We need our own 10G short-range optical transceiver, the SFP+ kind that plugs into a switch or network card and takes a duplex LC cable. Data-centre customers want up to 300 m over multimode fibre. Plan on 200,000 a year. They sell at about $14, so a tested module has to cost us $9, with no more than $1.20 of that in the mechanical bits. We do board assembly, optical alignment and test in house, and have suppliers nearby for machining, presswork, extrusion, springs, plastics, die casting, turning, plating and printing.

The host side is fixed by SFF-8432. The cage is 14 x 8.95 mm inside. The body is 13.55 ±0.25 by 8.55 ±0.15, and 47.5 from cage stop to rear. A hole in the cage's springy tongue takes a catch up to 2.65 long, 2.6 wide and 0.65 high, its holding face 2.45 to 2.65 behind the stop. In front of the cage we get 14 of width, 2.1 above the body, 1.9 below, and 11 of length in use. The host's connector wants a card edge 9.2 x 1.0, 2.25 above the underside and 3.2 inside the rear, with the last 10.4 open, 11.9 wide and 5.4 high. The LC ports are 4.69 square and 6.25 apart, the light meets 9.9 behind the plug's catch, and each plug pushes with 6 N.

A technician swaps it live with one hand, no tools, neighbours left in place, and can't get a finger underneath. Releasing it should take 15 N at most, even where the cage has ejector springs pushing with 20 N, but a 90 N tug on a latched module mustn't pull it out. It runs at 0 to 70 °C under 1 W, with the cage as its only way to lose heat, has to pass Class B emissions in a full panel, and should weigh 25 g at most.

The designer's answer:

**What the cage leaves open**

The cage, the connector and the LC plug fix most of the outside. What remains is how to build the shell, how to release the catch, how to close the gap to the cage, and how to get heat out.

Four load cases matter: a 90 N tug on the latched module; a release while ejector springs push with 20 N; 6 N from each plug on the optics; and a finger on whatever opens the latch. I measure x rearward from the cage stop and z up from the body's underside.

**A shell split below the fibre ports**

Milled aluminium would work, but at three minutes a set and $40 an hour the milling alone costs $2, against $1.20 for all the mechanics. Plastic would need metallising and carries heat badly. Die casting fits the volume. Aluminium would be lighter, but the 25 g limit allows zinc, which casts thin walls in a quick hot-chamber cycle and is kind to its dies. Both shell halves are therefore zinc, nickel plated.

A seam at mid height, z = 4.3, would run through the LC bays, which span z = 1.9 to 6.5, and any mismatch of the halves would step the port. I put the seam at z = 1.2. The mouths of both bays then lie whole in the housing, formed by one slide from the front; their rear ends open downward for the optics, and the cover is a shallow tray. The bays taper by half a degree a side and are 4.71 mm at their narrowest as cast, which leaves room for plating.

**Releasing the catch from the front**

A push button under the nose is out, since no finger gets there. A fixed pull tab long enough to grip would use up the 11 mm in front. A wire bail folds over the nose when shut, and swings forward by 100 degrees to become the handle. Open, its grip lies below the ports.

The catch is the post of a small rocker on two 1.4 mm pins at x = -3.5. A separate cam on the bail would be one more piece to pay for, so the wire's own two ends are cranked 0.5 mm off its axis. Open, they press the rocker's toe down by 0.49. The post rises 0.49 × 6.05 / 3.61 = 0.82 mm. It stood 0.6 out, so it ends 0.2 inside the body.

The pins' centre is at z = -0.2, level with the working part of the post's face, so a tug has almost no lever to turn the post out. At 90 N the rocker is weakest just behind the pins, where it is 4.5 wide and 0.80 thick. With the pull 0.60 from the middle of that section, bending gives about 113 MPa and tension 25, so about 138 MPa. I take zinc to yield at 220.

**A wire as thick as the nose allows**

The bail is 0.8 mm stainless spring wire, 14.0 over its arms. The nose between them is 12.35 wide, which leaves about 0.6 of wall outside each bay. A 1.0 mm wire would cut that wall to 0.4, too thin to cast well. The latch spring holds the bail shut: the cranks then lie level with the wire's axis, so the bail can't swing out without pressing the rocker's toe down. Two ears stop it 5 degrees below level. A PA6 sleeve, 2 mm thick and 9.5 long, is moulded round the top run for the finger.

**Spring and floor in one strip**

The rocker works directly under the bays, where there is no height for a coil spring. A plate of 0.12 mm stainless strip serves as the rear floor of both bays, and a tongue cut from it pushes the post out. The tongue is drawn as fitted; it must be made bent 4 degrees further down, or it wouldn't push at rest and the bail would hang loose. The tongue lies under the wall between the bays, so the plugs don't run over its slits. Released, the rocker's top reaches z = 1.65, just under the plate at 1.68.

**Holding the cover where no screw fits**

Two M1.6 x 4 screws close the cover at x = 17.2 and 34.4. Further forward there is no place for one: the cans of the optical units stand 0.85 apart, and the wall between the bays is about 1.5 thick.

Yet the front of the cover carries the rocker's pins during a release, and the post moves 2.7 times as far as a sinking pin. So two arms run forward from the cover, each with a jaw under a pin and a tenon at its tip. The tenons lap 0.6 over sills in the nose. The same arms shut the bail's wire into its notches.

**Closing the gap to the cage**

At 10 GHz the wavelength is 30 mm. A collar of 0.06 mm stainless strip carries fingers at 1.5 to 1.7 mm pitch, about a twentieth of that: nine on top, five a side and four underneath, with the middle left free for the cage's tongue. Two arched leaves on top add contact. The collar measures 14.54 over its side crests, so each side gives 0.27 in a 14 mm cage, into grooves in the shell. Conductive foam would wear as the module slides. The collar comes off a progressive die and hooks into slots in the cover.

**Optics, board and heat**

I buy the laser and receiver units in LC barrels with flex tails, and a 5 x 5 driver and amplifier chip. Each unit's flange bears on a 0.8 mm bulkhead, which takes the plug's 6 N on about 2.7 mm², or 2.2 MPa. Two crush ribs bite 0.03 into each neck, so the housing sets the position and the cover stays free of it.

The FR4 board rests on the cover's lips at z = 2.25. The shell leaves 1.15 for its 1.0 mm, so a thick board can't hold the seam open. SFF-8431 has the card edge's ground contacts make first, for live swapping; the contacts aren't in the model yet.

The chip gives off 0.5 W. A 2.0 mm filled silicone pad, squeezed to 1.6, joins it to a pedestal under the housing's roof and holds the board down. At 3 W/m·K, 1.6 mm over 25 mm² is 21 K/W, so the chip runs about 11 K above the pedestal.

**Order of assembly**

The housing lies upside down. The pad goes in, then the board with chip and optics soldered on, then the latch spring. The bail goes in held level, its arms springing over the ears' bevels, and the rocker drops into its notches. The cover is held 8 degrees aslant, hooked into the nose, swung shut and screwed. With the module turned over, the collar snaps on from above, and the polyester label goes into its recess. 

**Check against the brief**

- Body 13.7 x 8.55 (at most 13.8 x 8.7), 47.5 to the rear: met.
- Catch 2.2 long, 2.5 wide, 0.6 high, face at 2.55 (2.50 to 2.60 with the pins' play): met as drawn. A toe 0.03 low uses up the height's spare 0.05, so it needs a close tolerance. The width leaves 0.05 a side for plating, which would take a post cast 2.6 wide just over the limit.
- In front of the cage: 9.5 of 11 long with the bail shut, 2.0 of 2.1 above, 1.4 of 1.9 below: met. Width is 14.0, shut or swinging, with no margin for bending the wire: open. Bail and nose must come in by that tolerance before release. Nubs to hold the bail shut would spread its arms to about 14.3 as they pass, so the latch spring holds it instead. Its thin tongue pushes only weakly, and the post starts to rise as soon as the bail swings, so whether the bail stays shut when knocked is to be tested.
- Card edge 9.2 x 1.0 at z = 2.25, 3.2 inside the rear; LC ports 4.71 as cast, 6.25 apart, light at 9.9: met.
- Rear opening 12.0 wide, 6.5 high: met. The draft of its front wall takes 0.05 at the connector's top, so that wall stands 10.5 from the rear, which leaves 10.45 there for the 10.4.
- 90 N tug: about 138 MPa in the rocker against 220 at room temperature. Not shown at 70 °C, where zinc is weaker; the sharp corners at its neck need radii, then a hot pull test.
- Release at 15 N: to be tested. I estimate under 3 N, and up to 10 N if the arms rub on neighbours.
- Release against 20 N ejector springs: to be tested. A pin that sinks 0.08 uses up the post's whole 0.2, so the play and give of pins, jaws and arms must be summed first.
- Swap with one hand, without tools or moving neighbours: to be tried, with 6 mm behind the open sleeve for a fingertip. The cable must come out first, since its plugs stand in the bail's way.
- Power: 0.5 + 0.1 + 0.02 = 0.62 W, plus a little for the controller, which isn't drawn, against 1 W: met.
- 70 °C, Class B and 300 m: to be tested.
- Mass 20 g of 25: met.
- Cost: not costed; the $1.20 and $9 need quotes before release. Cast shells, cranks made from the bail's own wire and only two screws serve it.

The open bail is the weak spot. Pressed down on its stops, the wire sees 71 MPa per newton (half a newton per arm × 7.1 mm / 0.050 mm³) and bends for good near 21 N. That stays open until the buyer says what push it must survive. Ears 1.3 further forward would still fit the 11 mm, with 0.2 to spare, and cut the 7.1 to 5.8.

design.py (build123d, millimetres) builds the pieces and their assembly, and ends with product, the parts list, where each made piece names the folder of its shop programs. Its other words: bodies: what moves as one, the first standing still; joins: how the copies of a body hold; joints: a tree, each at 0 in the pose drawn; holds_by: the pair that keeps a setting, or hand, or load; flexible: thin and springy; stops: copies that meet at the end of a range; followers: pushed along until they touch; order: each copy with the way it comes from, and how far; show: about six seconds of the product at work; stands: false if it is held, hung or bolted down; mounted: what a wall, door or bench holds; bends: pressed aside as the other moves; part_of: the larger machine; yearly: how many are made in a year; spec: the ratings, loads, sizes and flows of such a product; turn: leaves its place by turning; tools: tool points with their payload.

FILE: design.py
from math import atan, cos, degrees, radians, sin, sqrt, tan

from build123d import *


# Body: SFP+ module to SFF-8432. x = 0 is the cage stop, z = 0 the body's underside
LENGTH, WIDTH, TAPER_L, TAPER, LEAD_L, LEAD = 47.5, 13.7, 5, 0.2, 2.3, 0.5
EDGE_R, SMALL_R, DRAFT, PLAY = 0.5, 0.2, 0.5, 0.1  # PLAY: a side, between cast faces
HEIGHT, SEAM, ROOF, INSIDE, WALL, CORE_DRAFT, CORE_R = 8.55, 1.2, 7.7, 12, 0.8, 1.5, 0.4
OPENING_X, OPENING_H = LENGTH - 10.5, 6.5  # room for the host's connector: 10.4, and the draft of the front wall
LABEL_X, LABEL_L, LABEL_W, LABEL_T, LABEL_R = 28.9, 30, 9.7, 0.1, 0.6
RECESS_L, RECESS_W, RECESS_R, RECESS_DEPTH, RECESS_DRAFT = 31.2, 10.4, 0.8, 0.2, 15

# Nose
FRONT, STEP_X, SHOULDER_X, CREST_X, NOSE_W, FRONT_W = -9.5, -7.7, -5.9, -5, 13.9, 12.35
ARROW_X, ARROW, ARROW_DEPTH = -0.95, 1.4, 0.25
NOSE_TOP, STEP_TOP, PRONG_TOP, FLOOR_FRONT, FLOOR_END = HEIGHT + 2, 8.4, 7.1, -9, -1.5
CHIN, CHANNEL_W = -1.4, 6  # SFF-8432: depth of the lower stop, and room for the cage's tongue

# Fibre ports: LC duplex to IEC 61754-20
PORT, PORT_PITCH, CATCH_X, WINDOW_END, LUG_GAP, RAIL_GAP, RAIL_BEVEL = 4.69, 6.25, -4.5, -1.6, 2.7, 3.9, 0.35
AXIS_Z, LUG_Z, LUG_LEAD, BAY_ROOF, FERRULE, OPTICAL_X = 4.2, 7.8, 0.7, 7.5, 1.25, CATCH_X + 9.9
PORTS = [PORT_PITCH / 2, -PORT_PITCH / 2]  # transmit, receive

# Optical units and their flex tails; each flange bears on the bulkhead, and two ribs in its slot bite into each neck
BARREL_D, BARREL_L, FLANGE_D, FLANGE_T, NECK_D, NECK_L, APERTURE = 2.9, 4, 4.5, 0.9, 3.8, 1, 0.5
CAN_D, CAN_L, HEADER_D, HEADER_L = 5.4, 4.2, 4.7, 0.8
FLEX_W, FLEX_T, FLEX_R, FLEX_END = 4.2, 0.1, 0.5, 14.6
CRADLE_D, BULKHEAD_END, SADDLE_TOP, BITE = NECK_D + PLAY / 2, OPTICAL_X + NECK_L - 2 * PLAY, 2.8, 0.03
HEADER_X = OPTICAL_X + NECK_L + CAN_L + HEADER_L

# Board with its card edge to SFF-8431, chip, thermal pad and screws
BOARD_Z, BOARD_T, BOARD_W, CARD_W = 2.25, 1, 11.6, 9.2
BOARD_FRONT, BOARD_SHOULDER, CARD_END, BOARD_TOP = 12.6, OPENING_X - WALL - PLAY, LENGTH - 3.2, BOARD_Z + BOARD_T
BOARD_ROOM = BOARD_TOP + 0.15  # the screws close metal on metal, and the pad presses a board of any thickness onto the cover
RIB_X, RIB_L, RIB_W, LIP, SPINE_W = 30, 1.6, 1.3, 0.65, 1.6
RIBS = [(RIB_X, INSIDE / 2), (RIB_X, -INSIDE / 2)]
CHIP_X, CHIP, CHIP_H, PEDESTAL = 26, 5, 0.9, 7
PAD_T, PAD_R, PAD_RIM, PAD_SQUEEZE, PAD_POCKET = 2, 0.5, 0.6, 0.4, 5.4
PAD_SEAT = BOARD_TOP + CHIP_H + PAD_T - PAD_SQUEEZE
SCREWS = [(17.2, 0), (34.4, 0)]
SCREW_D, SCREW_L, SCREW_HOLE, HEAD_D, HEAD_H, HEAD_SEAT = 1.6, 4, 2, 3.2, 1.3, 1.4
BOSS_D, SPIGOT_D, TAP_DEPTH, DRILL_D, DRILL_DEPTH, DOME_D, DOME_TOP = 3.4, 2.9, 3.8, 1.25, 4.4, 4.9, 2

WIRE, WIRE_R, BAIL_W, SLEEVE_D, SLEEVE_L = 0.8, 1.1, 13.2, 2, 9.5
BAIL_X, BAIL_Z, BAIL_ARM, LEAN, DROOP = -7.2, 0.2, 9.4, 5, 5
CRANK, CRANK_TURN, CRANK_END, CRANK_RUN, WIRE_GAP = 0.5, 90 + LEAN, 1, 1, 0.4  # the wire's two ends are the cranks, level when shut
EAR_W, EAR_LEAD = 13.7, 0.4
SWING = LEAN + 90 + DROOP
EAR_TOP = BAIL_Z - WIRE / 2 / cos(radians(DROOP)) - (BAIL_X - FRONT) * tan(radians(DROOP))
GRIP_X, GRIP_Z = BAIL_X + BAIL_ARM * sin(radians(LEAN)), BAIL_Z + BAIL_ARM * cos(radians(LEAN))
CRANK_X, CRANK_Z = -CRANK * sin(radians(CRANK_TURN)), CRANK * cos(radians(CRANK_TURN))
BAIL_HALF = [(CRANK_X, WIRE_GAP / 2, CRANK_Z), (CRANK_X, CRANK_END, CRANK_Z), (0, CRANK_END + CRANK_RUN, 0),
             (0, BAIL_W / 2, 0), (0, BAIL_W / 2, BAIL_ARM)]
BAIL_PATH = BAIL_HALF + [(x, -y, z) for x, y, z in reversed(BAIL_HALF)]  # corners of the wire, about its pivot

# Latch rocker with the post of SFF-8432, and the cover's arms that keep it and the bail in their notches
PIVOT_X, PIVOT_Z, PIN_D, LATCH_TURN, LATCH_ROOM = -3.5, -0.2, 1.4, 7.8, 8  # the cranks lift the post 0.2 into the body
LATCH_W, HUB_END, HUB_TOP, RIDGE_X, RIDGE_Z, TAIL_T, TOE_TIP, TOE_END, TOE_T = 4.5, -1.7, 0.8, -0.1, 1.2, 0.5, -7.9, -6.3, 0.6
POST_X, POST_L, POST_W, POST_H, POST_FLAT, POST_TIP = 2.55, 2.2, 2.5, 0.6, 0.9, 1
ARM_IN, ARM_OUT, ARM_TIP, ARM_KNEE = 4.1, 5.4, -7.8, -6.2
TOE_TOP, OPENING_W = BAIL_Z - WIRE / 2, LATCH_W + 3 * PLAY
TENON_L, SILL_TOP, SILL_GAP = 0.7, CHIN + 0.6, 0.02  # each arm ends in a tenon on a sill of the nose; the plating closes the gap
ARM_ROOF, COVER_TILT = TOE_TOP + PLAY, 8  # room for the tenons as the cover is hooked in aslant

# Latch spring: a plate that is the floor of both bays over the rocker, with a tongue under the wall between them
PLATE_TOP, PLATE_T, PLATE_W, PLATE_FRONT, PLATE_END = 1.8, 0.12, 11.3, FLOOR_END + PLAY, OPTICAL_X - 1.5 * PLAY
TONGUE_W, TONGUE_ROOT, TONGUE_BEND, TONGUE_TIP, TONGUE_FREE, SLIT = 1.1, 4.6, 3.6, -0.55, 4, 0.18  # FREE: degrees of preload, to be bent in when made; the tongue is drawn as fitted
PLATE_Z, WINDOW_FRONT, TONGUE_ROOF = PLATE_TOP - PLATE_T, TONGUE_TIP - SLIT - PLAY / 2, PLATE_TOP + 0.2
TONGUE_ANGLE = degrees(atan((PLATE_Z - RIDGE_Z) / (TONGUE_BEND - RIDGE_X)))

# EMI collar
BAND_X, COLLAR_END, APRON_END, APRON_ROOT_W, APRON_W, APRON_R, TIP_R, ARCH_R = 3, 9.7, 12.1, 11.8, 10.2, 0.3, 0.25, 0.8
FINGER_ARCH = dict(root=2.55, tip=0.25, angle=27, crest_r=1)
LEAF_ARCH = dict(root=8.9, tip=5, angle=10, crest_r=2)
LEAF_W, LEAF_Y, CUTOUT_X, CUTOUT_END, CUTOUT_W = 1.5, 2.55, 4.2, 9.3, 2.6
STRIP, STRIP_R, FINGER_ROOT, FOOT_W, HOOK_H, HOOK_SLOT = 0.06, 0.25, 5.2, 3.3, 0.5, 0.6
TOP_ROW = dict(count=9, width=0.9, pitch=1.5, root=BAND_X)
SIDE_ROW = dict(count=5, width=1.2, pitch=1.5, root=FINGER_ROOT)
FOOT_ROW = dict(count=2, width=1.4, pitch=1.7, root=FINGER_ROOT)
SINK, RELIEF, TOP_RELIEF, LEDGE, LEDGE_END = 0.1, 0.5, 0.35, 0.2, 0.7  # depths of seat, grooves and the ledge under the tips
COLLAR_W, COLLAR_H, CORNER_R = WIDTH - 2 * (SINK - STRIP), HEIGHT - 2 * (SINK - STRIP), STRIP + STRIP_R
TOP_W, SIDE_W = COLLAR_W - 2 * CORNER_R, COLLAR_H - 2 * CORNER_R
FOOT_Y = TOP_W / 2 - FOOT_W

CUT = Mode.SUBTRACT
STANDING, HANGING = (Align.CENTER, Align.CENTER, Align.MIN), (Align.CENTER, Align.CENTER, Align.MAX)


def level(z):
    return Plane.XY.offset(z)


def span(x0, x1, width, ys=(0,), mode=Mode.ADD):
    """Rectangles from x0 to x1 in the open sketch, centred on each of ys."""
    with Locations(*[((x0 + x1) / 2, y) for y in ys]):
        Rectangle(x1 - x0, width, mode=mode)


def pair(x0, x1, inner, outer):
    """A rectangle on each side of the middle, between two half widths."""
    span(x0, x1, outer - inner, ((inner + outer) / 2, -(inner + outer) / 2))


def symmetric(*points):
    """A polygon mirrored about the x axis; its points run toward +x."""
    Polygon(*[(x, -y) for x, y in points], *reversed(points), align=None)


def notch(x, z, width):
    """A slot in the open sketch that comes up from below and ends in a half round about (x, z)."""
    SlotCenterPoint((x, CHIN), (x, z), width)


def apron():
    """Plan of the collar's top behind the fingers."""
    with BuildSketch() as plan:
        symmetric((BAND_X, TOP_W / 2), (COLLAR_END, TOP_W / 2), (COLLAR_END, APRON_ROOT_W / 2), (APRON_END, APRON_W / 2))
        fillet(plan.vertices().filter_by(lambda v: abs(v.Y) < TOP_W / 2 - PLAY), APRON_R)
    return plan.sketch


def body():
    """The outside of what goes into the cage."""
    with BuildPart() as shell:
        with BuildSketch(level(SEAM)):
            symmetric((COLLAR_END + PLAY, WIDTH / 2), (LENGTH - TAPER_L, WIDTH / 2), (LENGTH, WIDTH / 2 - TAPER))
        extrude(amount=HEIGHT - SEAM, taper=DRAFT)
        with BuildSketch(Plane.XZ):
            Polygon((LENGTH - LEAD_L, HEIGHT), (LENGTH, HEIGHT - LEAD), (LENGTH, HEIGHT), align=None)
        extrude(amount=WIDTH, both=True, mode=CUT)
        fillet([e for e in shell.edges() if e.bounding_box().min.Z > ROOF and abs(e.center().Y) > 1], EDGE_R)
        fillet(shell.faces().sort_by(Axis.X)[-1].edges().filter_by(lambda e: e.center().Z > SEAM + 1), SMALL_R)

        # Behind the cover the walls run down to the underside
        extrude(shell.faces().sort_by(Axis.Z)[0], amount=SEAM)
        with BuildSketch(Plane.XZ):
            Rectangle(OPENING_X + 2 * PLAY, SEAM, align=Align.MIN)
            Polygon((LENGTH - LEAD_L, 0), (LENGTH, 0), (LENGTH, LEAD), align=None)
        extrude(amount=WIDTH, both=True, mode=CUT)

        # Collar and label lie sunk; the fingers flex into grooves, and those at the sides slide with their tips on a ledge
        for start, end, side, top in ((CATCH_X, LEDGE_END, LEDGE, TOP_RELIEF), (0, APRON_END, RELIEF, TOP_RELIEF),
                                      (CUTOUT_X - PLAY, APRON_END, RELIEF, SINK), (FINGER_ROOT - PLAY, APRON_END, SINK, SINK)):
            with BuildPart() as band:
                with BuildSketch(level(SEAM)):
                    span(start, end, WIDTH - 2 * side)
                extrude(amount=HEIGHT - top - SEAM, taper=DRAFT)
                fillet(band.edges().filter_by(Axis.X).group_by(Axis.Z)[-1], EDGE_R)
        with BuildSketch(level(HEIGHT)):
            offset(apron(), PLAY)
        extrude(amount=-SINK, mode=CUT)
        with BuildSketch(level(HEIGHT)), Locations((LABEL_X, 0)):
            RectangleRounded(RECESS_L, RECESS_W, RECESS_R)
        extrude(amount=RECESS_DEPTH, dir=(0, 0, -1), taper=RECESS_DRAFT, mode=CUT)
    return shell.part


def nose():
    """The outside of what stays before the cage: narrow where the bail's arms lie, and stepped down under the sleeve."""
    seat = GRIP_X + SLEEVE_D / 2
    with BuildPart() as head:
        with BuildSketch(level(SEAM)) as plan:
            span(SHOULDER_X, 0, NOSE_W)
            fillet(plan.vertices().group_by(Axis.X)[0], EDGE_R)
        extrude(amount=NOSE_TOP - SEAM, taper=DRAFT)
        fillet(head.edges().group_by(Axis.Z)[-1], SMALL_R)
        with BuildSketch(level(SEAM)) as plan:
            span(FRONT, CATCH_X, FRONT_W)
            fillet(plan.vertices().group_by(Axis.X)[0], SMALL_R)
        extrude(amount=STEP_TOP - SEAM, taper=DRAFT)
        extrude(head.faces().sort_by(Axis.Z)[0], amount=SEAM - CHIN, taper=DRAFT)
        with BuildSketch(Plane.XZ):
            with BuildLine():
                rim = Polyline((seat, STEP_TOP + SLEEVE_D / 2), (seat, GRIP_Z), (CREST_X, NOSE_TOP), (FRONT, NOSE_TOP), (FRONT, PRONG_TOP),
                               (STEP_X, PRONG_TOP), (STEP_X, STEP_TOP), (GRIP_X, STEP_TOP))
                TangentArc(rim @ 1, rim @ 0, tangent=(1, 0))
            make_face()
        extrude(amount=FRONT_W / 2, both=True, mode=CUT)
        with BuildSketch(level(NOSE_TOP)):  # arrows: light out, light in
            for y, turn in zip(PORTS, (90, -90)):
                with Locations((ARROW_X, y)):
                    Triangle(a=ARROW, b=ARROW, c=ARROW, align=Align.CENTER, rotation=turn)
        extrude(amount=ARROW_DEPTH, dir=(0, 0, -1), taper=RECESS_DRAFT, mode=CUT)

        # Two ears stop the bail open; its arms spring over their bevels when it is fitted
        with BuildSketch(Plane.YZ.offset(FRONT)) as ears:
            span(-EAR_W / 2, EAR_W / 2, EAR_TOP - CHIN, [(EAR_TOP + CHIN) / 2])
            chamfer(ears.vertices().group_by(Axis.Y)[0], EAR_LEAD)
        extrude(amount=BAIL_X - WIRE_R - FRONT)
    return head.part


def latch_room():
    """Under the nose: the rocker's channel, slots for the cover's arms, and notches that the pins and the wire drop into"""
    with BuildPart() as room:
        with BuildSketch(level(SEAM)):
            span(FRONT - PLAY, 0, CHANNEL_W)
            pair(ARM_KNEE - PLAY, 0, ARM_IN - PLAY, ARM_OUT + PLAY)
            pair(BAIL_X - WIRE_R, SHOULDER_X, BAIL_W / 2 - WIRE_R, NOSE_W / 2)  # the bail's corners swing here
        extrude(amount=CHIN - SEAM, taper=-DRAFT)
        with BuildSketch(level(ARM_ROOF)):
            pair(ARM_TIP - PLAY, ARM_KNEE, ARM_IN - PLAY, BAIL_W / 2)
        extrude(amount=CHIN - ARM_ROOF, taper=-DRAFT)
        for x, z, d, reach in (PIVOT_X, PIVOT_Z, PIN_D, ARM_IN), (BAIL_X, BAIL_Z - PLAY / 2, WIRE, BAIL_W / 2):
            with BuildSketch(Plane.XZ):
                notch(x, z, d + PLAY)
            extrude(amount=reach, both=True)
    return room.part


def tenon_room():
    """Two mortises through the front of the nose, under the bays, for the tenons of the cover's arms"""
    with BuildPart() as room:
        with BuildSketch(level(SILL_TOP)):
            pair(FLOOR_FRONT, ARM_TIP - PLAY, ARM_IN, ARM_OUT)
        extrude(amount=ARM_ROOF - SILL_TOP)
    return room.part


def port_room():
    """Both LC bays as far as the nose's floor runs, with slots above their rails for the ears of the plug's latch."""
    mouth = PORT + 2 * (FLOOR_END - FRONT + 1) * tan(radians(DRAFT))  # drafted so that the far end, once plated, has the port's size
    with BuildPart() as room:
        with BuildSketch(Plane.YZ.offset(FRONT)), Locations(*[(y, AXIS_Z) for y in PORTS]):
            RectangleRounded(mouth, mouth, SMALL_R)
            Rectangle(RAIL_GAP, ROOF - AXIS_Z, align=(Align.CENTER, Align.MIN))
        extrude(amount=FLOOR_END + PLAY - FRONT, taper=DRAFT)
        with BuildSketch(Plane.YZ.offset(FRONT)) as ears:
            with Locations(*[(y, LUG_Z) for y in PORTS]):
                Rectangle(PORT, LUG_Z - PRONG_TOP + RAIL_BEVEL, align=(Align.CENTER, Align.MAX))
            chamfer(ears.vertices().group_by(Axis.Y)[0], RAIL_BEVEL + PLAY / 2)
        extrude(amount=WINDOW_END - FRONT, taper=DRAFT)
        for y in PORTS:  # a lead-in of 30 degrees under the catch lugs
            with BuildSketch(Plane.XZ.offset(-y)):
                low, high = LUG_Z - PLAY, LUG_Z - PLAY + LUG_LEAD * tan(radians(30))
                Polygon((FRONT, low), (STEP_X + LUG_LEAD, low), (STEP_X, high), (FRONT, high), align=None)
            extrude(amount=PORT / 2 - PLAY / 2, both=True)
    return room.part


def optics_room():
    """The rear ends of the bays and the slots of the bulkhead, open below so that barrels and spring drop in"""
    with BuildPart() as room:
        with BuildSketch(level(PLATE_TOP)):
            span(FLOOR_END, PLATE_END + PLAY, PLATE_W + 2 * PLAY)
        extrude(amount=CHIN - PLATE_TOP, taper=-DRAFT)
        with BuildSketch(level(PLATE_TOP)):  # room for the spring's tongue to rise under the wall between the bays
            span(WINDOW_FRONT, TONGUE_ROOT, PORT_PITCH)
        extrude(amount=TONGUE_ROOF - PLATE_TOP)
        for width, top in (PORT + PLAY, AXIS_Z + PORT / 2 + PLAY / 2), (RAIL_GAP, BAY_ROOF):
            with BuildSketch(level(PLATE_TOP)):
                span(FLOOR_END - PLAY / 2, PLATE_END + PLAY, width, PORTS)
            extrude(amount=top - PLATE_TOP, taper=DRAFT)
        for width, z, length in (FLANGE_D + PLAY, AXIS_Z, -FLANGE_T), (CRADLE_D, AXIS_Z - (CRADLE_D - NECK_D) / 2, NECK_L):
            with BuildSketch(Plane.YZ.offset(OPTICAL_X)):
                for y in PORTS:
                    notch(y, z, width)
            extrude(amount=length)

        # Tapered crush ribs grip each neck from both sides, so that the bulkhead takes the squeeze and the cover stays flat
        with Locations(*[((OPTICAL_X + BULKHEAD_END) / 2, y, AXIS_Z) for y in PORTS]), GridLocations(0, NECK_D + 2 * (SMALL_R - BITE), 1, 2):
            Cone(SMALL_R - PLAY, SMALL_R + PLAY, 2 * (AXIS_Z - SADDLE_TOP), mode=CUT)
    return room.part


def board_room():
    """The hollow of the shell, less screw bosses, the pad's pedestal and ribs for the board's notches"""
    with BuildPart() as room:
        with BuildSketch(level(SEAM)):
            span(BULKHEAD_END, OPENING_X - WALL, INSIDE)
        extrude(amount=ROOF - SEAM, taper=CORE_DRAFT)
        with BuildSketch(level(BOARD_ROOM)):
            with Locations(SCREWS[0]):
                Circle(BOSS_D / 2)
            SlotCenterPoint((OPENING_X, 0), SCREWS[1], BOSS_D)
        extrude(amount=HEIGHT - BOARD_ROOM, taper=-CORE_DRAFT, mode=CUT)
        with BuildSketch(level(BOARD_ROOM)), Locations(*SCREWS):  # spigots reach through the board to the cover
            Circle(SPIGOT_D / 2)
        extrude(amount=BOARD_ROOM - BOARD_Z, dir=(0, 0, -1), taper=CORE_DRAFT, mode=CUT)
        with BuildSketch(level(ROOF)), Locations((CHIP_X, 0)):
            RectangleRounded(PEDESTAL, PEDESTAL, 2 * PAD_R)
        extrude(amount=PAD_SEAT - PAD_RIM - ROOF, taper=CORE_DRAFT, mode=CUT)
        fillet(room.edges().group_by(Axis.Z)[-1], CORE_R)
        with BuildSketch(level(PAD_SEAT)), Locations((CHIP_X, 0)):
            RectangleRounded(PAD_POCKET, PAD_POCKET, PAD_R)
        extrude(amount=-PAD_RIM)
        with BuildSketch(level(BOARD_Z + PLAY)), Locations(*RIBS):
            RectangleRounded(RIB_L, RIB_W, EDGE_R)
        extrude(amount=HEIGHT - BOARD_Z, taper=-DRAFT, mode=CUT)
    return room.part


def connector_room():
    """The opening under the rear, which takes the host's connector"""
    with BuildPart() as room:
        with BuildSketch():
            span(OPENING_X, LENGTH + LEAD_L, INSIDE + PLAY)
        extrude(amount=OPENING_H, taper=DRAFT)
        fillet(room.edges().group_by(Axis.Z)[-1], CORE_R)
    return room.part


def make_housing():
    with BuildPart() as housing:
        add([body(), nose()])
        for room in latch_room(), tenon_room(), port_room(), optics_room(), board_room(), connector_room():
            add(room, mode=CUT)
        with BuildSketch(level(BAY_ROOF)):  # windows behind the catch lugs, and the gaps between the lugs
            span(CATCH_X, WINDOW_END, PORT, PORTS)
            span(STEP_X, CATCH_X, LUG_GAP, PORTS)
        extrude(amount=NOSE_TOP - BAY_ROOF, taper=-DRAFT, mode=CUT)
        with BuildSketch(level(CHIN)):  # the three walls stand before the floor
            span(FRONT, FLOOR_FRONT, PORT, PORTS)
        extrude(amount=AXIS_Z - CHIN, mode=CUT)
        with BuildSketch(level(SEAM)):  # slot for the card in the rear wall
            span(BOARD_SHOULDER, OPENING_X + WALL, CARD_W + 8 * PLAY)
        extrude(amount=BOARD_ROOM - SEAM, mode=CUT)
        with Locations(*[(x, y, BOARD_Z) for x, y in SCREWS]):  # tapped M1.6
            Cylinder(SCREW_D / 2, TAP_DEPTH, align=STANDING, mode=CUT)
            Cylinder(DRILL_D / 2, DRILL_DEPTH, align=STANDING, mode=CUT)
    return housing.part


def arm_slope():
    """What lies over the cover's arms: they are low under the wire, and deepen toward their roots"""
    low = TOE_TOP - PLAY / 2
    with BuildPart() as room:
        with BuildSketch(Plane.XZ):
            Polygon((FRONT, low), (ARM_KNEE, low), (PLATE_FRONT, SEAM - PLAY), (PLATE_FRONT, SEAM), (FRONT, SEAM), align=None)
        extrude(amount=WIDTH, both=True)
    return room.part

def make_cover():
    with BuildPart() as cover:
        # Plate, sunk under the collar's fingers and feet; its middle stays flush for the cage's tongue
        stations = [PLAY / 2, LEDGE_END, FINGER_ROOT - PLAY, COLLAR_END + PLAY, OPENING_X]
        for x0, x1, depth in zip(stations, stations[1:], (LEDGE, RELIEF, SINK, 0)):
            with BuildSketch(Plane.YZ.offset(x0)) as section:
                span(depth - WIDTH / 2, WIDTH / 2 - depth, SEAM - depth, [(SEAM + depth) / 2])
                fillet(section.vertices().group_by(Axis.Y)[0], EDGE_R)
            extrude(amount=x1 - x0)
        with BuildSketch():
            span(PLATE_FRONT, COLLAR_END + PLAY, CHANNEL_W)
        extrude(amount=SEAM)
        with BuildSketch(level(SINK)):  # a wall before the slots, which stops the collar as the module goes in
            span(FINGER_ROOT - WALL, FINGER_ROOT, 2 * FOOT_Y)
        extrude(amount=SEAM - SINK)
        with BuildSketch():  # slots for the collar's hooks
            pair(FINGER_ROOT - PLAY / 2, COLLAR_END + PLAY / 2, FOOT_Y - HOOK_SLOT, FOOT_Y)
        extrude(amount=HOOK_H + PLAY, taper=CORE_DRAFT, mode=CUT)

        # Shelves under the spring plate, on each side of the opening for the rocker
        with BuildSketch(level(LEDGE)):
            span(PLATE_FRONT, LEDGE_END, PLATE_W)
        extrude(amount=SEAM - LEDGE)
        with BuildSketch(level(SEAM)):
            span(PLATE_FRONT, PLATE_END, PLATE_W)
        extrude(amount=PLATE_Z - SEAM, taper=CORE_DRAFT)
        with BuildSketch():
            span(FLOOR_END, POST_X + POST_L + 2 * PLAY, OPENING_W)
        extrude(amount=PLATE_TOP, taper=-CORE_DRAFT, mode=CUT)
        with BuildSketch(level(SEAM)):
            span(POST_X, OPTICAL_X, OPENING_W + PLAY)
        extrude(amount=PLATE_TOP - SEAM, mode=CUT)

        # Two saddles close the bulkhead's slots and shut the necks in, without bearing on them
        with BuildPart():
            with BuildSketch(Plane.YZ.offset(OPTICAL_X + PLAY)):
                with Locations(*[(y, SEAM) for y in PORTS]):
                    Trapezoid(CRADLE_D - 2 * PLAY, SADDLE_TOP - SEAM, 90 - CORE_DRAFT, align=(Align.CENTER, Align.MIN))
                with Locations(*[(y, AXIS_Z) for y in PORTS]):
                    Circle(NECK_D / 2 + PLAY, mode=CUT)
            extrude(amount=BULKHEAD_END - OPTICAL_X - PLAY)

        # Lips that lap inside the housing and carry the board, a rear lip under the card, a spine, and the screw bosses
        tray = INSIDE / 2 - 1.5 * PLAY - LIP
        with BuildSketch(level(SEAM)):
            pair(BULKHEAD_END + 2 * PLAY, BOARD_SHOULDER - PLAY, tray, tray + LIP)
        extrude(amount=BOARD_Z - SEAM, taper=CORE_DRAFT)
        with BuildSketch(level(SEAM)):
            span(BOARD_SHOULDER - PLAY, OPENING_X, CARD_W + 6 * PLAY)
        extrude(amount=BOARD_Z - PLAY - SEAM, taper=CORE_DRAFT)
        with BuildSketch(level(SEAM)):
            span(BOARD_FRONT, BOARD_SHOULDER - PLAY, 2 * tray)
        extrude(amount=SEAM - WALL, dir=(0, 0, -1), taper=CORE_DRAFT, mode=CUT)
        with BuildSketch(level(WALL)):
            span(BULKHEAD_END + 2 * PLAY, SCREWS[0][0], SPINE_W)
        extrude(amount=BOARD_Z - WALL, taper=CORE_DRAFT)
        for d, top in (DOME_D, DOME_TOP), (BOSS_D, BOARD_Z):
            with BuildSketch(level(WALL)), Locations(*SCREWS):
                Circle(d / 2)
            extrude(amount=top - WALL, taper=CORE_DRAFT)
        for d, top in (HEAD_D + 4 * PLAY, HEAD_SEAT), (SCREW_HOLE, BOARD_Z):
            with BuildSketch(), Locations(*SCREWS):
                Circle(d / 2)
            extrude(amount=top, taper=CORE_DRAFT, mode=CUT)

        # Two arms reach from the shelves under the bail's wire, each with a jaw under a pin of the rocker and a tenon at its tip
        with BuildPart():
            with BuildSketch(level(SEAM)):
                pair(ARM_TIP, -PLAY, ARM_IN, ARM_OUT)
            extrude(amount=SEAM - CHIN, dir=(0, 0, -1), taper=DRAFT)
            with BuildSketch(level(SEAM)):
                pair(ARM_TIP - TENON_L, ARM_KNEE, ARM_IN + PLAY, ARM_OUT - PLAY)
            extrude(amount=SILL_TOP + SILL_GAP - SEAM)
            add(arm_slope(), mode=CUT)
            with BuildSketch(level(CHIN)):
                pair(PIVOT_X - PIN_D / 2 + PLAY / 2, PIVOT_X + PIN_D / 2 - PLAY / 2, CHANNEL_W / 2, ARM_IN + PLAY)
            extrude(amount=PIVOT_Z - PIN_D / 2 - CHIN)
    return cover.part


def make_latch():
    tail, shoulder, keel = POST_X + POST_L, POST_X + POST_FLAT, PIVOT_Z - PIN_D / 2
    with BuildPart() as latch:
        with BuildSketch(Plane.XZ):  # the toe lies under the wire, and the spring's tongue on the ridge
            Polygon((TOE_TIP, TOE_TOP), (TOE_TIP, TOE_TOP - TOE_T), (TOE_END, keel - PLAY), (PIVOT_X + PIN_D / 2, keel - PLAY),
                    (PIVOT_X + PIN_D, 0), (tail, 0), (tail, TAIL_T), (RIDGE_X, RIDGE_Z), (FLOOR_END, HUB_TOP),
                    (PIVOT_X - PIN_D / 2, HUB_TOP), (TOE_END, TOE_TOP), align=None)
        extrude(amount=CHANNEL_W / 2 - PLAY, both=True, taper=DRAFT)
        with BuildSketch():
            pair(HUB_END, tail, LATCH_W / 2, CHANNEL_W)
        extrude(amount=HEIGHT, both=True, mode=CUT)
        with BuildSketch(Plane.XZ), Locations((PIVOT_X, PIVOT_Z)):  # pins in the line of pull, so that a pull doesn't turn the post out
            Circle(PIN_D / 2)
        extrude(amount=ARM_IN - 1.5 * PLAY, both=True)
        with BuildPart():  # post: a square holding face, and a ramp toward the rear
            with BuildSketch(level(PLAY)):
                symmetric((POST_X, POST_W / 2), (tail, POST_TIP / 2))
            extrude(amount=-POST_H - PLAY)
            with BuildSketch(Plane.XZ):
                Polygon((shoulder, -POST_H), (tail, -POST_H), (tail, 0), align=None)
            extrude(amount=POST_W, both=True, mode=CUT)
    return latch.part


def make_spring():
    mid = PLATE_T / 2
    tip = (TONGUE_TIP, mid - (TONGUE_BEND - TONGUE_TIP) * tan(radians(TONGUE_ANGLE)))
    with BuildPart() as spring:
        with BuildSketch() as plan:
            span(PLATE_FRONT, PLATE_END, PLATE_W)
            fillet(plan.vertices(), SMALL_R)
            span(WINDOW_FRONT, TONGUE_ROOT, TONGUE_W + 2 * SLIT, mode=CUT)
        extrude(amount=PLATE_T)
        with BuildLine(Plane.XZ) as path:
            FilletPolyline((TONGUE_ROOT, mid), (TONGUE_BEND, mid), tip, radius=ARCH_R + mid)
        with BuildSketch(Plane.YZ.offset(TONGUE_ROOT)), Locations((0, mid)):
            Rectangle(TONGUE_W, PLATE_T)
        sweep(path=path.wire())
    return spring.part


def make_bail():
    with BuildPart() as bail:
        with BuildLine() as path:
            FilletPolyline(*BAIL_PATH, radius=WIRE_R)
        with BuildSketch(Plane(BAIL_PATH[0], z_dir=(0, 1, 0))):
            Circle(WIRE / 2)
        sweep(path=path.wire())
    return bail.part


def make_sleeve():
    with BuildPart() as sleeve:
        Cylinder(SLEEVE_D / 2, SLEEVE_L, rotation=(90, 0, 0))
        fillet(sleeve.edges().filter_by(GeomType.CIRCLE), SMALL_R / 2)
        with Locations((0, 0, -BAIL_ARM)):
            add(make_bail(), mode=CUT)
    return sleeve.part


def arch(start, width, root, tip, angle, crest_r):
    """A spring finger that leaves the strip (z = 0 to STRIP) at start and arches toward -x."""
    mid = STRIP / 2
    crest = ((root + tip) / 2, (root - tip) / 2 * tan(radians(angle)) + mid)
    with BuildPart() as finger:
        with BuildLine(Plane.XZ) as path:
            FilletPolyline((start, mid), (root, mid), crest, (tip, mid), radius=[ARCH_R + mid, crest_r + mid])
        with BuildSketch(Plane.YZ.offset(start)), Locations((0, mid)):
            Rectangle(width, STRIP)
        sweep(path=path.wire())
        fillet(finger.edges().filter_by(lambda e: e.center().X < tip + STRIP and e.length < 2 * STRIP), TIP_R)
    return finger.part


def comb(count, width, pitch, root):
    """A row of fingers, with round ends to the slots between them."""
    slot = pitch - width
    with BuildPart() as row:
        with BuildSketch():
            span(root - slot / 2, root + slot, count * pitch - slot)
            with Locations((root - slot / 2, 0)), GridLocations(0, pitch, 1, count + 1):
                Circle(slot / 2, mode=CUT)
        extrude(amount=STRIP)
        with GridLocations(0, pitch, 1, count):
            add(arch(root, width, **FINGER_ARCH))
    return row.part


def make_collar():
    side, foot, hook, mid = COLLAR_W / 2 - STRIP, FOOT_Y + FOOT_W / 2, FOOT_Y - STRIP_R - STRIP / 2, STRIP / 2
    with BuildPart() as collar:
        # Band over the top and both sides; two feet reach under the cover and hook into it
        half = [(hook, HOOK_H), (hook, mid), (side + mid, mid), (side + mid, COLLAR_H - mid)]
        with BuildSketch(Plane.YZ.offset(BAND_X)):
            with BuildLine():
                FilletPolyline(*half, *[(-y, z) for y, z in reversed(half)], radius=STRIP_R + mid)
            trace(line_width=STRIP)
        extrude(amount=COLLAR_END - BAND_X)
        with BuildSketch():
            span(BAND_X, FINGER_ROOT, WIDTH)
        extrude(amount=COLLAR_H - CORNER_R, mode=CUT)
        with BuildSketch(level(COLLAR_H)):
            add(apron())
        extrude(amount=-STRIP)

        # Two windows with arched leaves
        with BuildSketch(level(COLLAR_H)) as windows:
            span(CUTOUT_X, CUTOUT_END, CUTOUT_W, (LEAF_Y, -LEAF_Y))
            fillet(windows.vertices(), TIP_R)
        extrude(amount=-STRIP, mode=CUT)
        with Locations((0, LEAF_Y, COLLAR_H - STRIP), (0, -LEAF_Y, COLLAR_H - STRIP)):
            add(arch(CUTOUT_END, LEAF_W, **LEAF_ARCH))

        # Fingers on all four sides; underneath they leave room for the cage's tongue
        for row, places in ((TOP_ROW, [(0, COLLAR_H - STRIP, 0)]), (SIDE_ROW, [(side, COLLAR_H / 2, -90), (-side, COLLAR_H / 2, 90)]),
                            (FOOT_ROW, [(foot, STRIP, 180), (-foot, STRIP, 180)])):
            with Locations(*[Location((0, y, z), (turn, 0, 0)) for y, z, turn in places]):
                add(comb(**row))
    return collar.part


def make_label():
    with BuildPart() as label:
        with BuildSketch():
            RectangleRounded(LABEL_L, LABEL_W, LABEL_R)
        extrude(amount=LABEL_T)
    return label.part


def make_board():
    with BuildPart() as board:
        with BuildSketch() as outline:
            symmetric((BOARD_FRONT, BOARD_W / 2), (BOARD_SHOULDER, BOARD_W / 2), (BOARD_SHOULDER, CARD_W / 2), (CARD_END, CARD_W / 2))
            fillet(outline.vertices(), EDGE_R)
            with Locations(*RIBS):
                RectangleRounded(RIB_L + 2 * PLAY, RIB_W + 2 * PLAY, EDGE_R, mode=CUT)
            with Locations(*SCREWS):
                Circle((SPIGOT_D + PLAY) / 2, mode=CUT)
        extrude(amount=BOARD_T)
    return board.part


def make_thermal_pad():  # at its free thickness, which the shell squeezes by a fifth
    with BuildPart() as pad:
        with BuildSketch():
            RectangleRounded(CHIP, CHIP, PAD_R)
        extrude(amount=PAD_T)
    return pad.part


def make_chip():
    with BuildPart() as chip:
        Box(CHIP, CHIP, CHIP_H, align=STANDING)
    return chip.part


def make_optical_unit():
    """LC barrel on a TO-46 can, along x from the plane where the ferrule stops"""
    with BuildPart() as unit:
        with BuildSketch(Plane.YZ.offset(-BARREL_L)):
            Circle(BARREL_D / 2)
        extrude(amount=BARREL_L - FLANGE_T)
        for d, length in (FLANGE_D, FLANGE_T), (NECK_D, NECK_L), (CAN_D, CAN_L), (HEADER_D, HEADER_L):
            with BuildSketch(unit.faces().sort_by(Axis.X)[-1]):
                Circle(d / 2)
            extrude(amount=length)
        with Locations(unit.faces().sort_by(Axis.X)[0]):
            CounterBoreHole(APERTURE / 2, FERRULE / 2, BARREL_L, BARREL_L + NECK_L)
        chamfer(unit.edges().group_by(Axis.X)[0], SMALL_R)
    return unit.part


def make_flex():
    """Flex tail from the can's header to the top of the board"""
    x, z = FLEX_T / 2, BOARD_TOP - AXIS_Z + FLEX_T / 2
    with BuildPart() as flex:
        with BuildSketch(Plane.XZ):
            with BuildLine():
                FilletPolyline((x, HEADER_D / 2), (x, z), (FLEX_END - HEADER_X, z), radius=FLEX_R)
            trace(line_width=FLEX_T)
        extrude(amount=FLEX_W / 2, both=True)
    return flex.part


def make_screw():
    """ISO 7045 pan head with a cross recess"""
    with BuildPart() as screw:
        Cylinder(HEAD_D / 2, HEAD_H, align=STANDING)
        fillet(screw.edges().sort_by(Axis.Z)[-1], EDGE_R)
        with BuildSketch(level(HEAD_H)), PolarLocations(0, 2, angular_range=180):
            Rectangle(SCREW_D, SCREW_D / 4)
        extrude(amount=-SCREW_D / 2, mode=CUT)
        Cylinder(SCREW_D / 2, SCREW_L, align=HANGING)
    return screw.part


def at(x=0, y=0, z=0):
    """A point of the module in the product's frame, where the nose's underside lies at z = 0."""
    return [x, y, z - CHIN]


if __name__ == "__main__":
    unit, flex, screw = make_optical_unit(), make_flex(), make_screw()
    assembly = Compound(children=[
        Location(at()) * make_housing(),  # Housing-1
        Location(at()) * make_cover(),  # Cover-1
        Location(at(0, 0, SINK - STRIP)) * make_collar(),  # EMI spring collar-1
        Location(at()) * make_latch(),  # Latch-1
        Location(at(0, 0, PLATE_Z)) * make_spring(),  # Latch spring-1
        Location(at(BAIL_X, 0, BAIL_Z), (0, LEAN, 0)) * make_bail(),  # Bail-1
        Location(at(GRIP_X, 0, GRIP_Z), (0, LEAN, 0)) * make_sleeve(),  # Grip sleeve-1
        Location(at(LABEL_X, 0, HEIGHT - RECESS_DEPTH)) * make_label(),  # Label-1
        Location(at(0, 0, BOARD_Z)) * make_board(),  # Board-1
        Location(at(CHIP_X, 0, BOARD_TOP)) * make_chip(),  # Transceiver chip-1
        Location(at(CHIP_X, 0, BOARD_TOP + CHIP_H)) * make_thermal_pad(),  # Thermal pad-1
        Location(at(OPTICAL_X, PORTS[0], AXIS_Z)) * unit,  # Laser unit-1
        Location(at(HEADER_X, PORTS[0], AXIS_Z)) * flex,  # Laser flex-1
        Location(at(OPTICAL_X, PORTS[1], AXIS_Z)) * unit,  # Receiver unit-1
        Location(at(HEADER_X, PORTS[1], AXIS_Z)) * flex,  # Receiver flex-1
        *[Location(at(x, y, HEAD_SEAT), (180, 0, 0)) * screw for x, y in SCREWS],  # Screw
    ])

TOSA = "10G 850 nm VCSEL TOSA, LC barrel, TO-46 can with monitor diode and flex tail, 7 mA 0.02 W"
ROSA = "10G 850 nm PIN-TIA ROSA, LC barrel, TO-46 can with flex tail, 3.3 V 0.1 W"
UP, DOWN = [0, 0, 1], [0, 0, -1]

product = {
    "name": "10G SFP+ SR optical transceiver",
    "yearly": 200000,
    "pieces": {
        "Housing": {"folder": "housing", "material": "zinc", "finish": "nickel"},
        "Cover": {"folder": "cover", "material": "zinc", "finish": "nickel"},
        "Latch": {"folder": "latch", "material": "zinc", "finish": "nickel"},
        "EMI spring collar": {"folder": "collar", "material": "stainless spring steel 301", "finish": "stainless steel", "flexible": True},
        "Latch spring": {"folder": "spring", "material": "stainless spring steel 301", "finish": "stainless steel", "flexible": True},
        "Bail": {"folder": "bail", "material": "stainless spring steel 301", "finish": "stainless steel", "flexible": True},
        "Grip sleeve": {"folder": "sleeve", "material": "PA6", "finish": "black plastic"},
        "Label": {"folder": "label", "material": "PET", "finish": "white plastic"},
        "Board": {"folder": "board", "material": "FR4", "finish": "green plastic"},
        "Thermal pad": {"folder": "thermal_pad", "material": "silicone", "finish": "grey rubber"},  # ceramic-filled silicone
        "Transceiver chip": {"bought": "10G VCSEL driver and limiting amplifier chip, QFN-32 5 x 5, 3.3 V 0.5 W", "finish": "black plastic", "grams": 0.07},
        # Each optical unit is one bought part, sold with its flex tail on
        "Laser unit": {"bought": TOSA, "finish": "#c98a2b plastic", "grams": 0.4},
        "Laser flex": {"bought": TOSA, "finish": "copper", "grams": 0.01},
        "Receiver unit": {"bought": ROSA, "finish": "#c98a2b plastic", "grams": 0.4},
        "Receiver flex": {"bought": ROSA, "finish": "copper", "grams": 0.01},
        "Screw": {"bought": "ISO7045 M1.6x4"},  # bought with a thread-locking patch
    },
    "bodies": {"shell": ["Housing-1"], "bail": ["Bail-1", "Grip sleeve-1"], "latch": ["Latch-1"]},
    "joins": [
        ["Grip sleeve-1", "Bail-1", "overmould"],
        ["Label-1", "Housing-1", "glue"],  # self-adhesive
        ["EMI spring collar-1", "Cover-1", "snap"],
        ["Transceiver chip-1", "Board-1", "solder"],
        ["Laser flex-1", "Board-1", "solder"],
        ["Receiver flex-1", "Board-1", "solder"],
    ],
    "joints": [
        {"name": "bail", "type": "hinge", "on": "shell", "moves": "bail", "at": at(BAIL_X, 0, BAIL_Z), "axis": [0, -1, 0],
         "range": [0, SWING], "holds_by": ["Latch-1", "Bail-1"]},  # shut, the latch spring presses the rocker's toe against its cranks
        {"name": "latch", "type": "hinge", "on": "shell", "moves": "latch", "at": at(PIVOT_X, 0, PIVOT_Z), "axis": [0, -1, 0],
         "range": [0, LATCH_ROOM]},
    ],
    "stops": [{"joint": "bail", "at": 0, "between": ["Grip sleeve-1", "Housing-1"]},
              {"joint": "bail", "at": SWING, "between": ["Bail-1", "Housing-1"]}],
    "followers": [{"joint": "latch", "between": ["Latch-1", "Bail-1"], "toward": -1}],
    "bends": [["Latch spring-1", "Latch-1"], ["Bail-1", "Housing-1"]],
    "order": [
        {"group": "handle", "steps": [{"put": ["Bail-1"]}, {"put": ["Grip sleeve-1"], "from": UP, "travel": 3}]},
        {"group": "engine", "steps": [
            {"put": ["Board-1"]},
            {"put": ["Transceiver chip-1"], "from": UP, "travel": 5},
            {"put": ["Laser unit-1", "Laser flex-1"], "from": UP, "travel": 8},
            {"put": ["Receiver unit-1", "Receiver flex-1"], "from": UP, "travel": 8}]},
        {"put": ["Housing-1"]},
        {"put": ["Thermal pad-1"], "from": DOWN, "travel": 10},
        {"put": ["@engine"], "from": DOWN, "travel": 12},
        {"put": ["Latch spring-1"], "from": DOWN, "travel": 8},
        {"put": ["@handle"], "turn": {"at": at(BAIL_X, 0, BAIL_Z), "axis": [0, -1, 0], "angle": SWING - DROOP}, "from": DOWN, "travel": 6},
        {"put": ["Latch-1"], "from": DOWN, "travel": 6},
        # The cover's tenons are hooked into the nose, and it is swung shut
        {"put": ["Cover-1"], "turn": {"at": at(ARM_TIP - PLAY, 0, SILL_TOP), "axis": [0, 1, 0], "angle": COVER_TILT},
         "path": [[TENON_L, 0, -TENON_L * tan(radians(COVER_TILT))], [0, 0, -8]]},
        {"put": ["Screw-1", "Screw-2"], "from": DOWN, "travel": 10},
        {"put": ["EMI spring collar-1"], "from": UP, "travel": 12},  # its sides spread, and close again until the hooks click in
        {"put": ["Label-1"], "from": UP, "travel": 5},
    ],
    "show": [{"move": {"bail": SWING}, "seconds": 2.5}, {"move": {"bail": SWING}, "seconds": 1}, {"move": {"bail": 0}, "seconds": 2.5}],
    "stands": False,
    "mounted": ["Housing-1"],  # not fixed: it lies in the host's cage, held by the latch
    "part_of": "network switch",
    "spec": {
        "size": [LENGTH - FRONT, 14.5, GRIP_Z + SLEEVE_D / 2 - CHIN],
        "grams": 20, "volts": 3.3, "watts": 1,  # power level I of SFF-8431; it takes about 0.65 W
        "mates": [["Housing-1", "SFP module"], ["Housing-1", "LC adapter"]],
        "swap": {"pull": [-1, 0, 0], "grip": "Grip sleeve-1", "release": "bail", "tools": False},
        "work": [{"drive": "bail", "by": "finger", "out": "latch", "travel": LATCH_TURN}],
        "loads": [{"on": "Latch-1", "newtons": 90, "way": [1, 0, 0], "at": at(POST_X, 0, PIVOT_Z)},
                  {"on": "Grip sleeve-1", "newtons": 12.5, "way": [sin(radians(LEAN)), 0, cos(radians(LEAN))]}],
    },
}
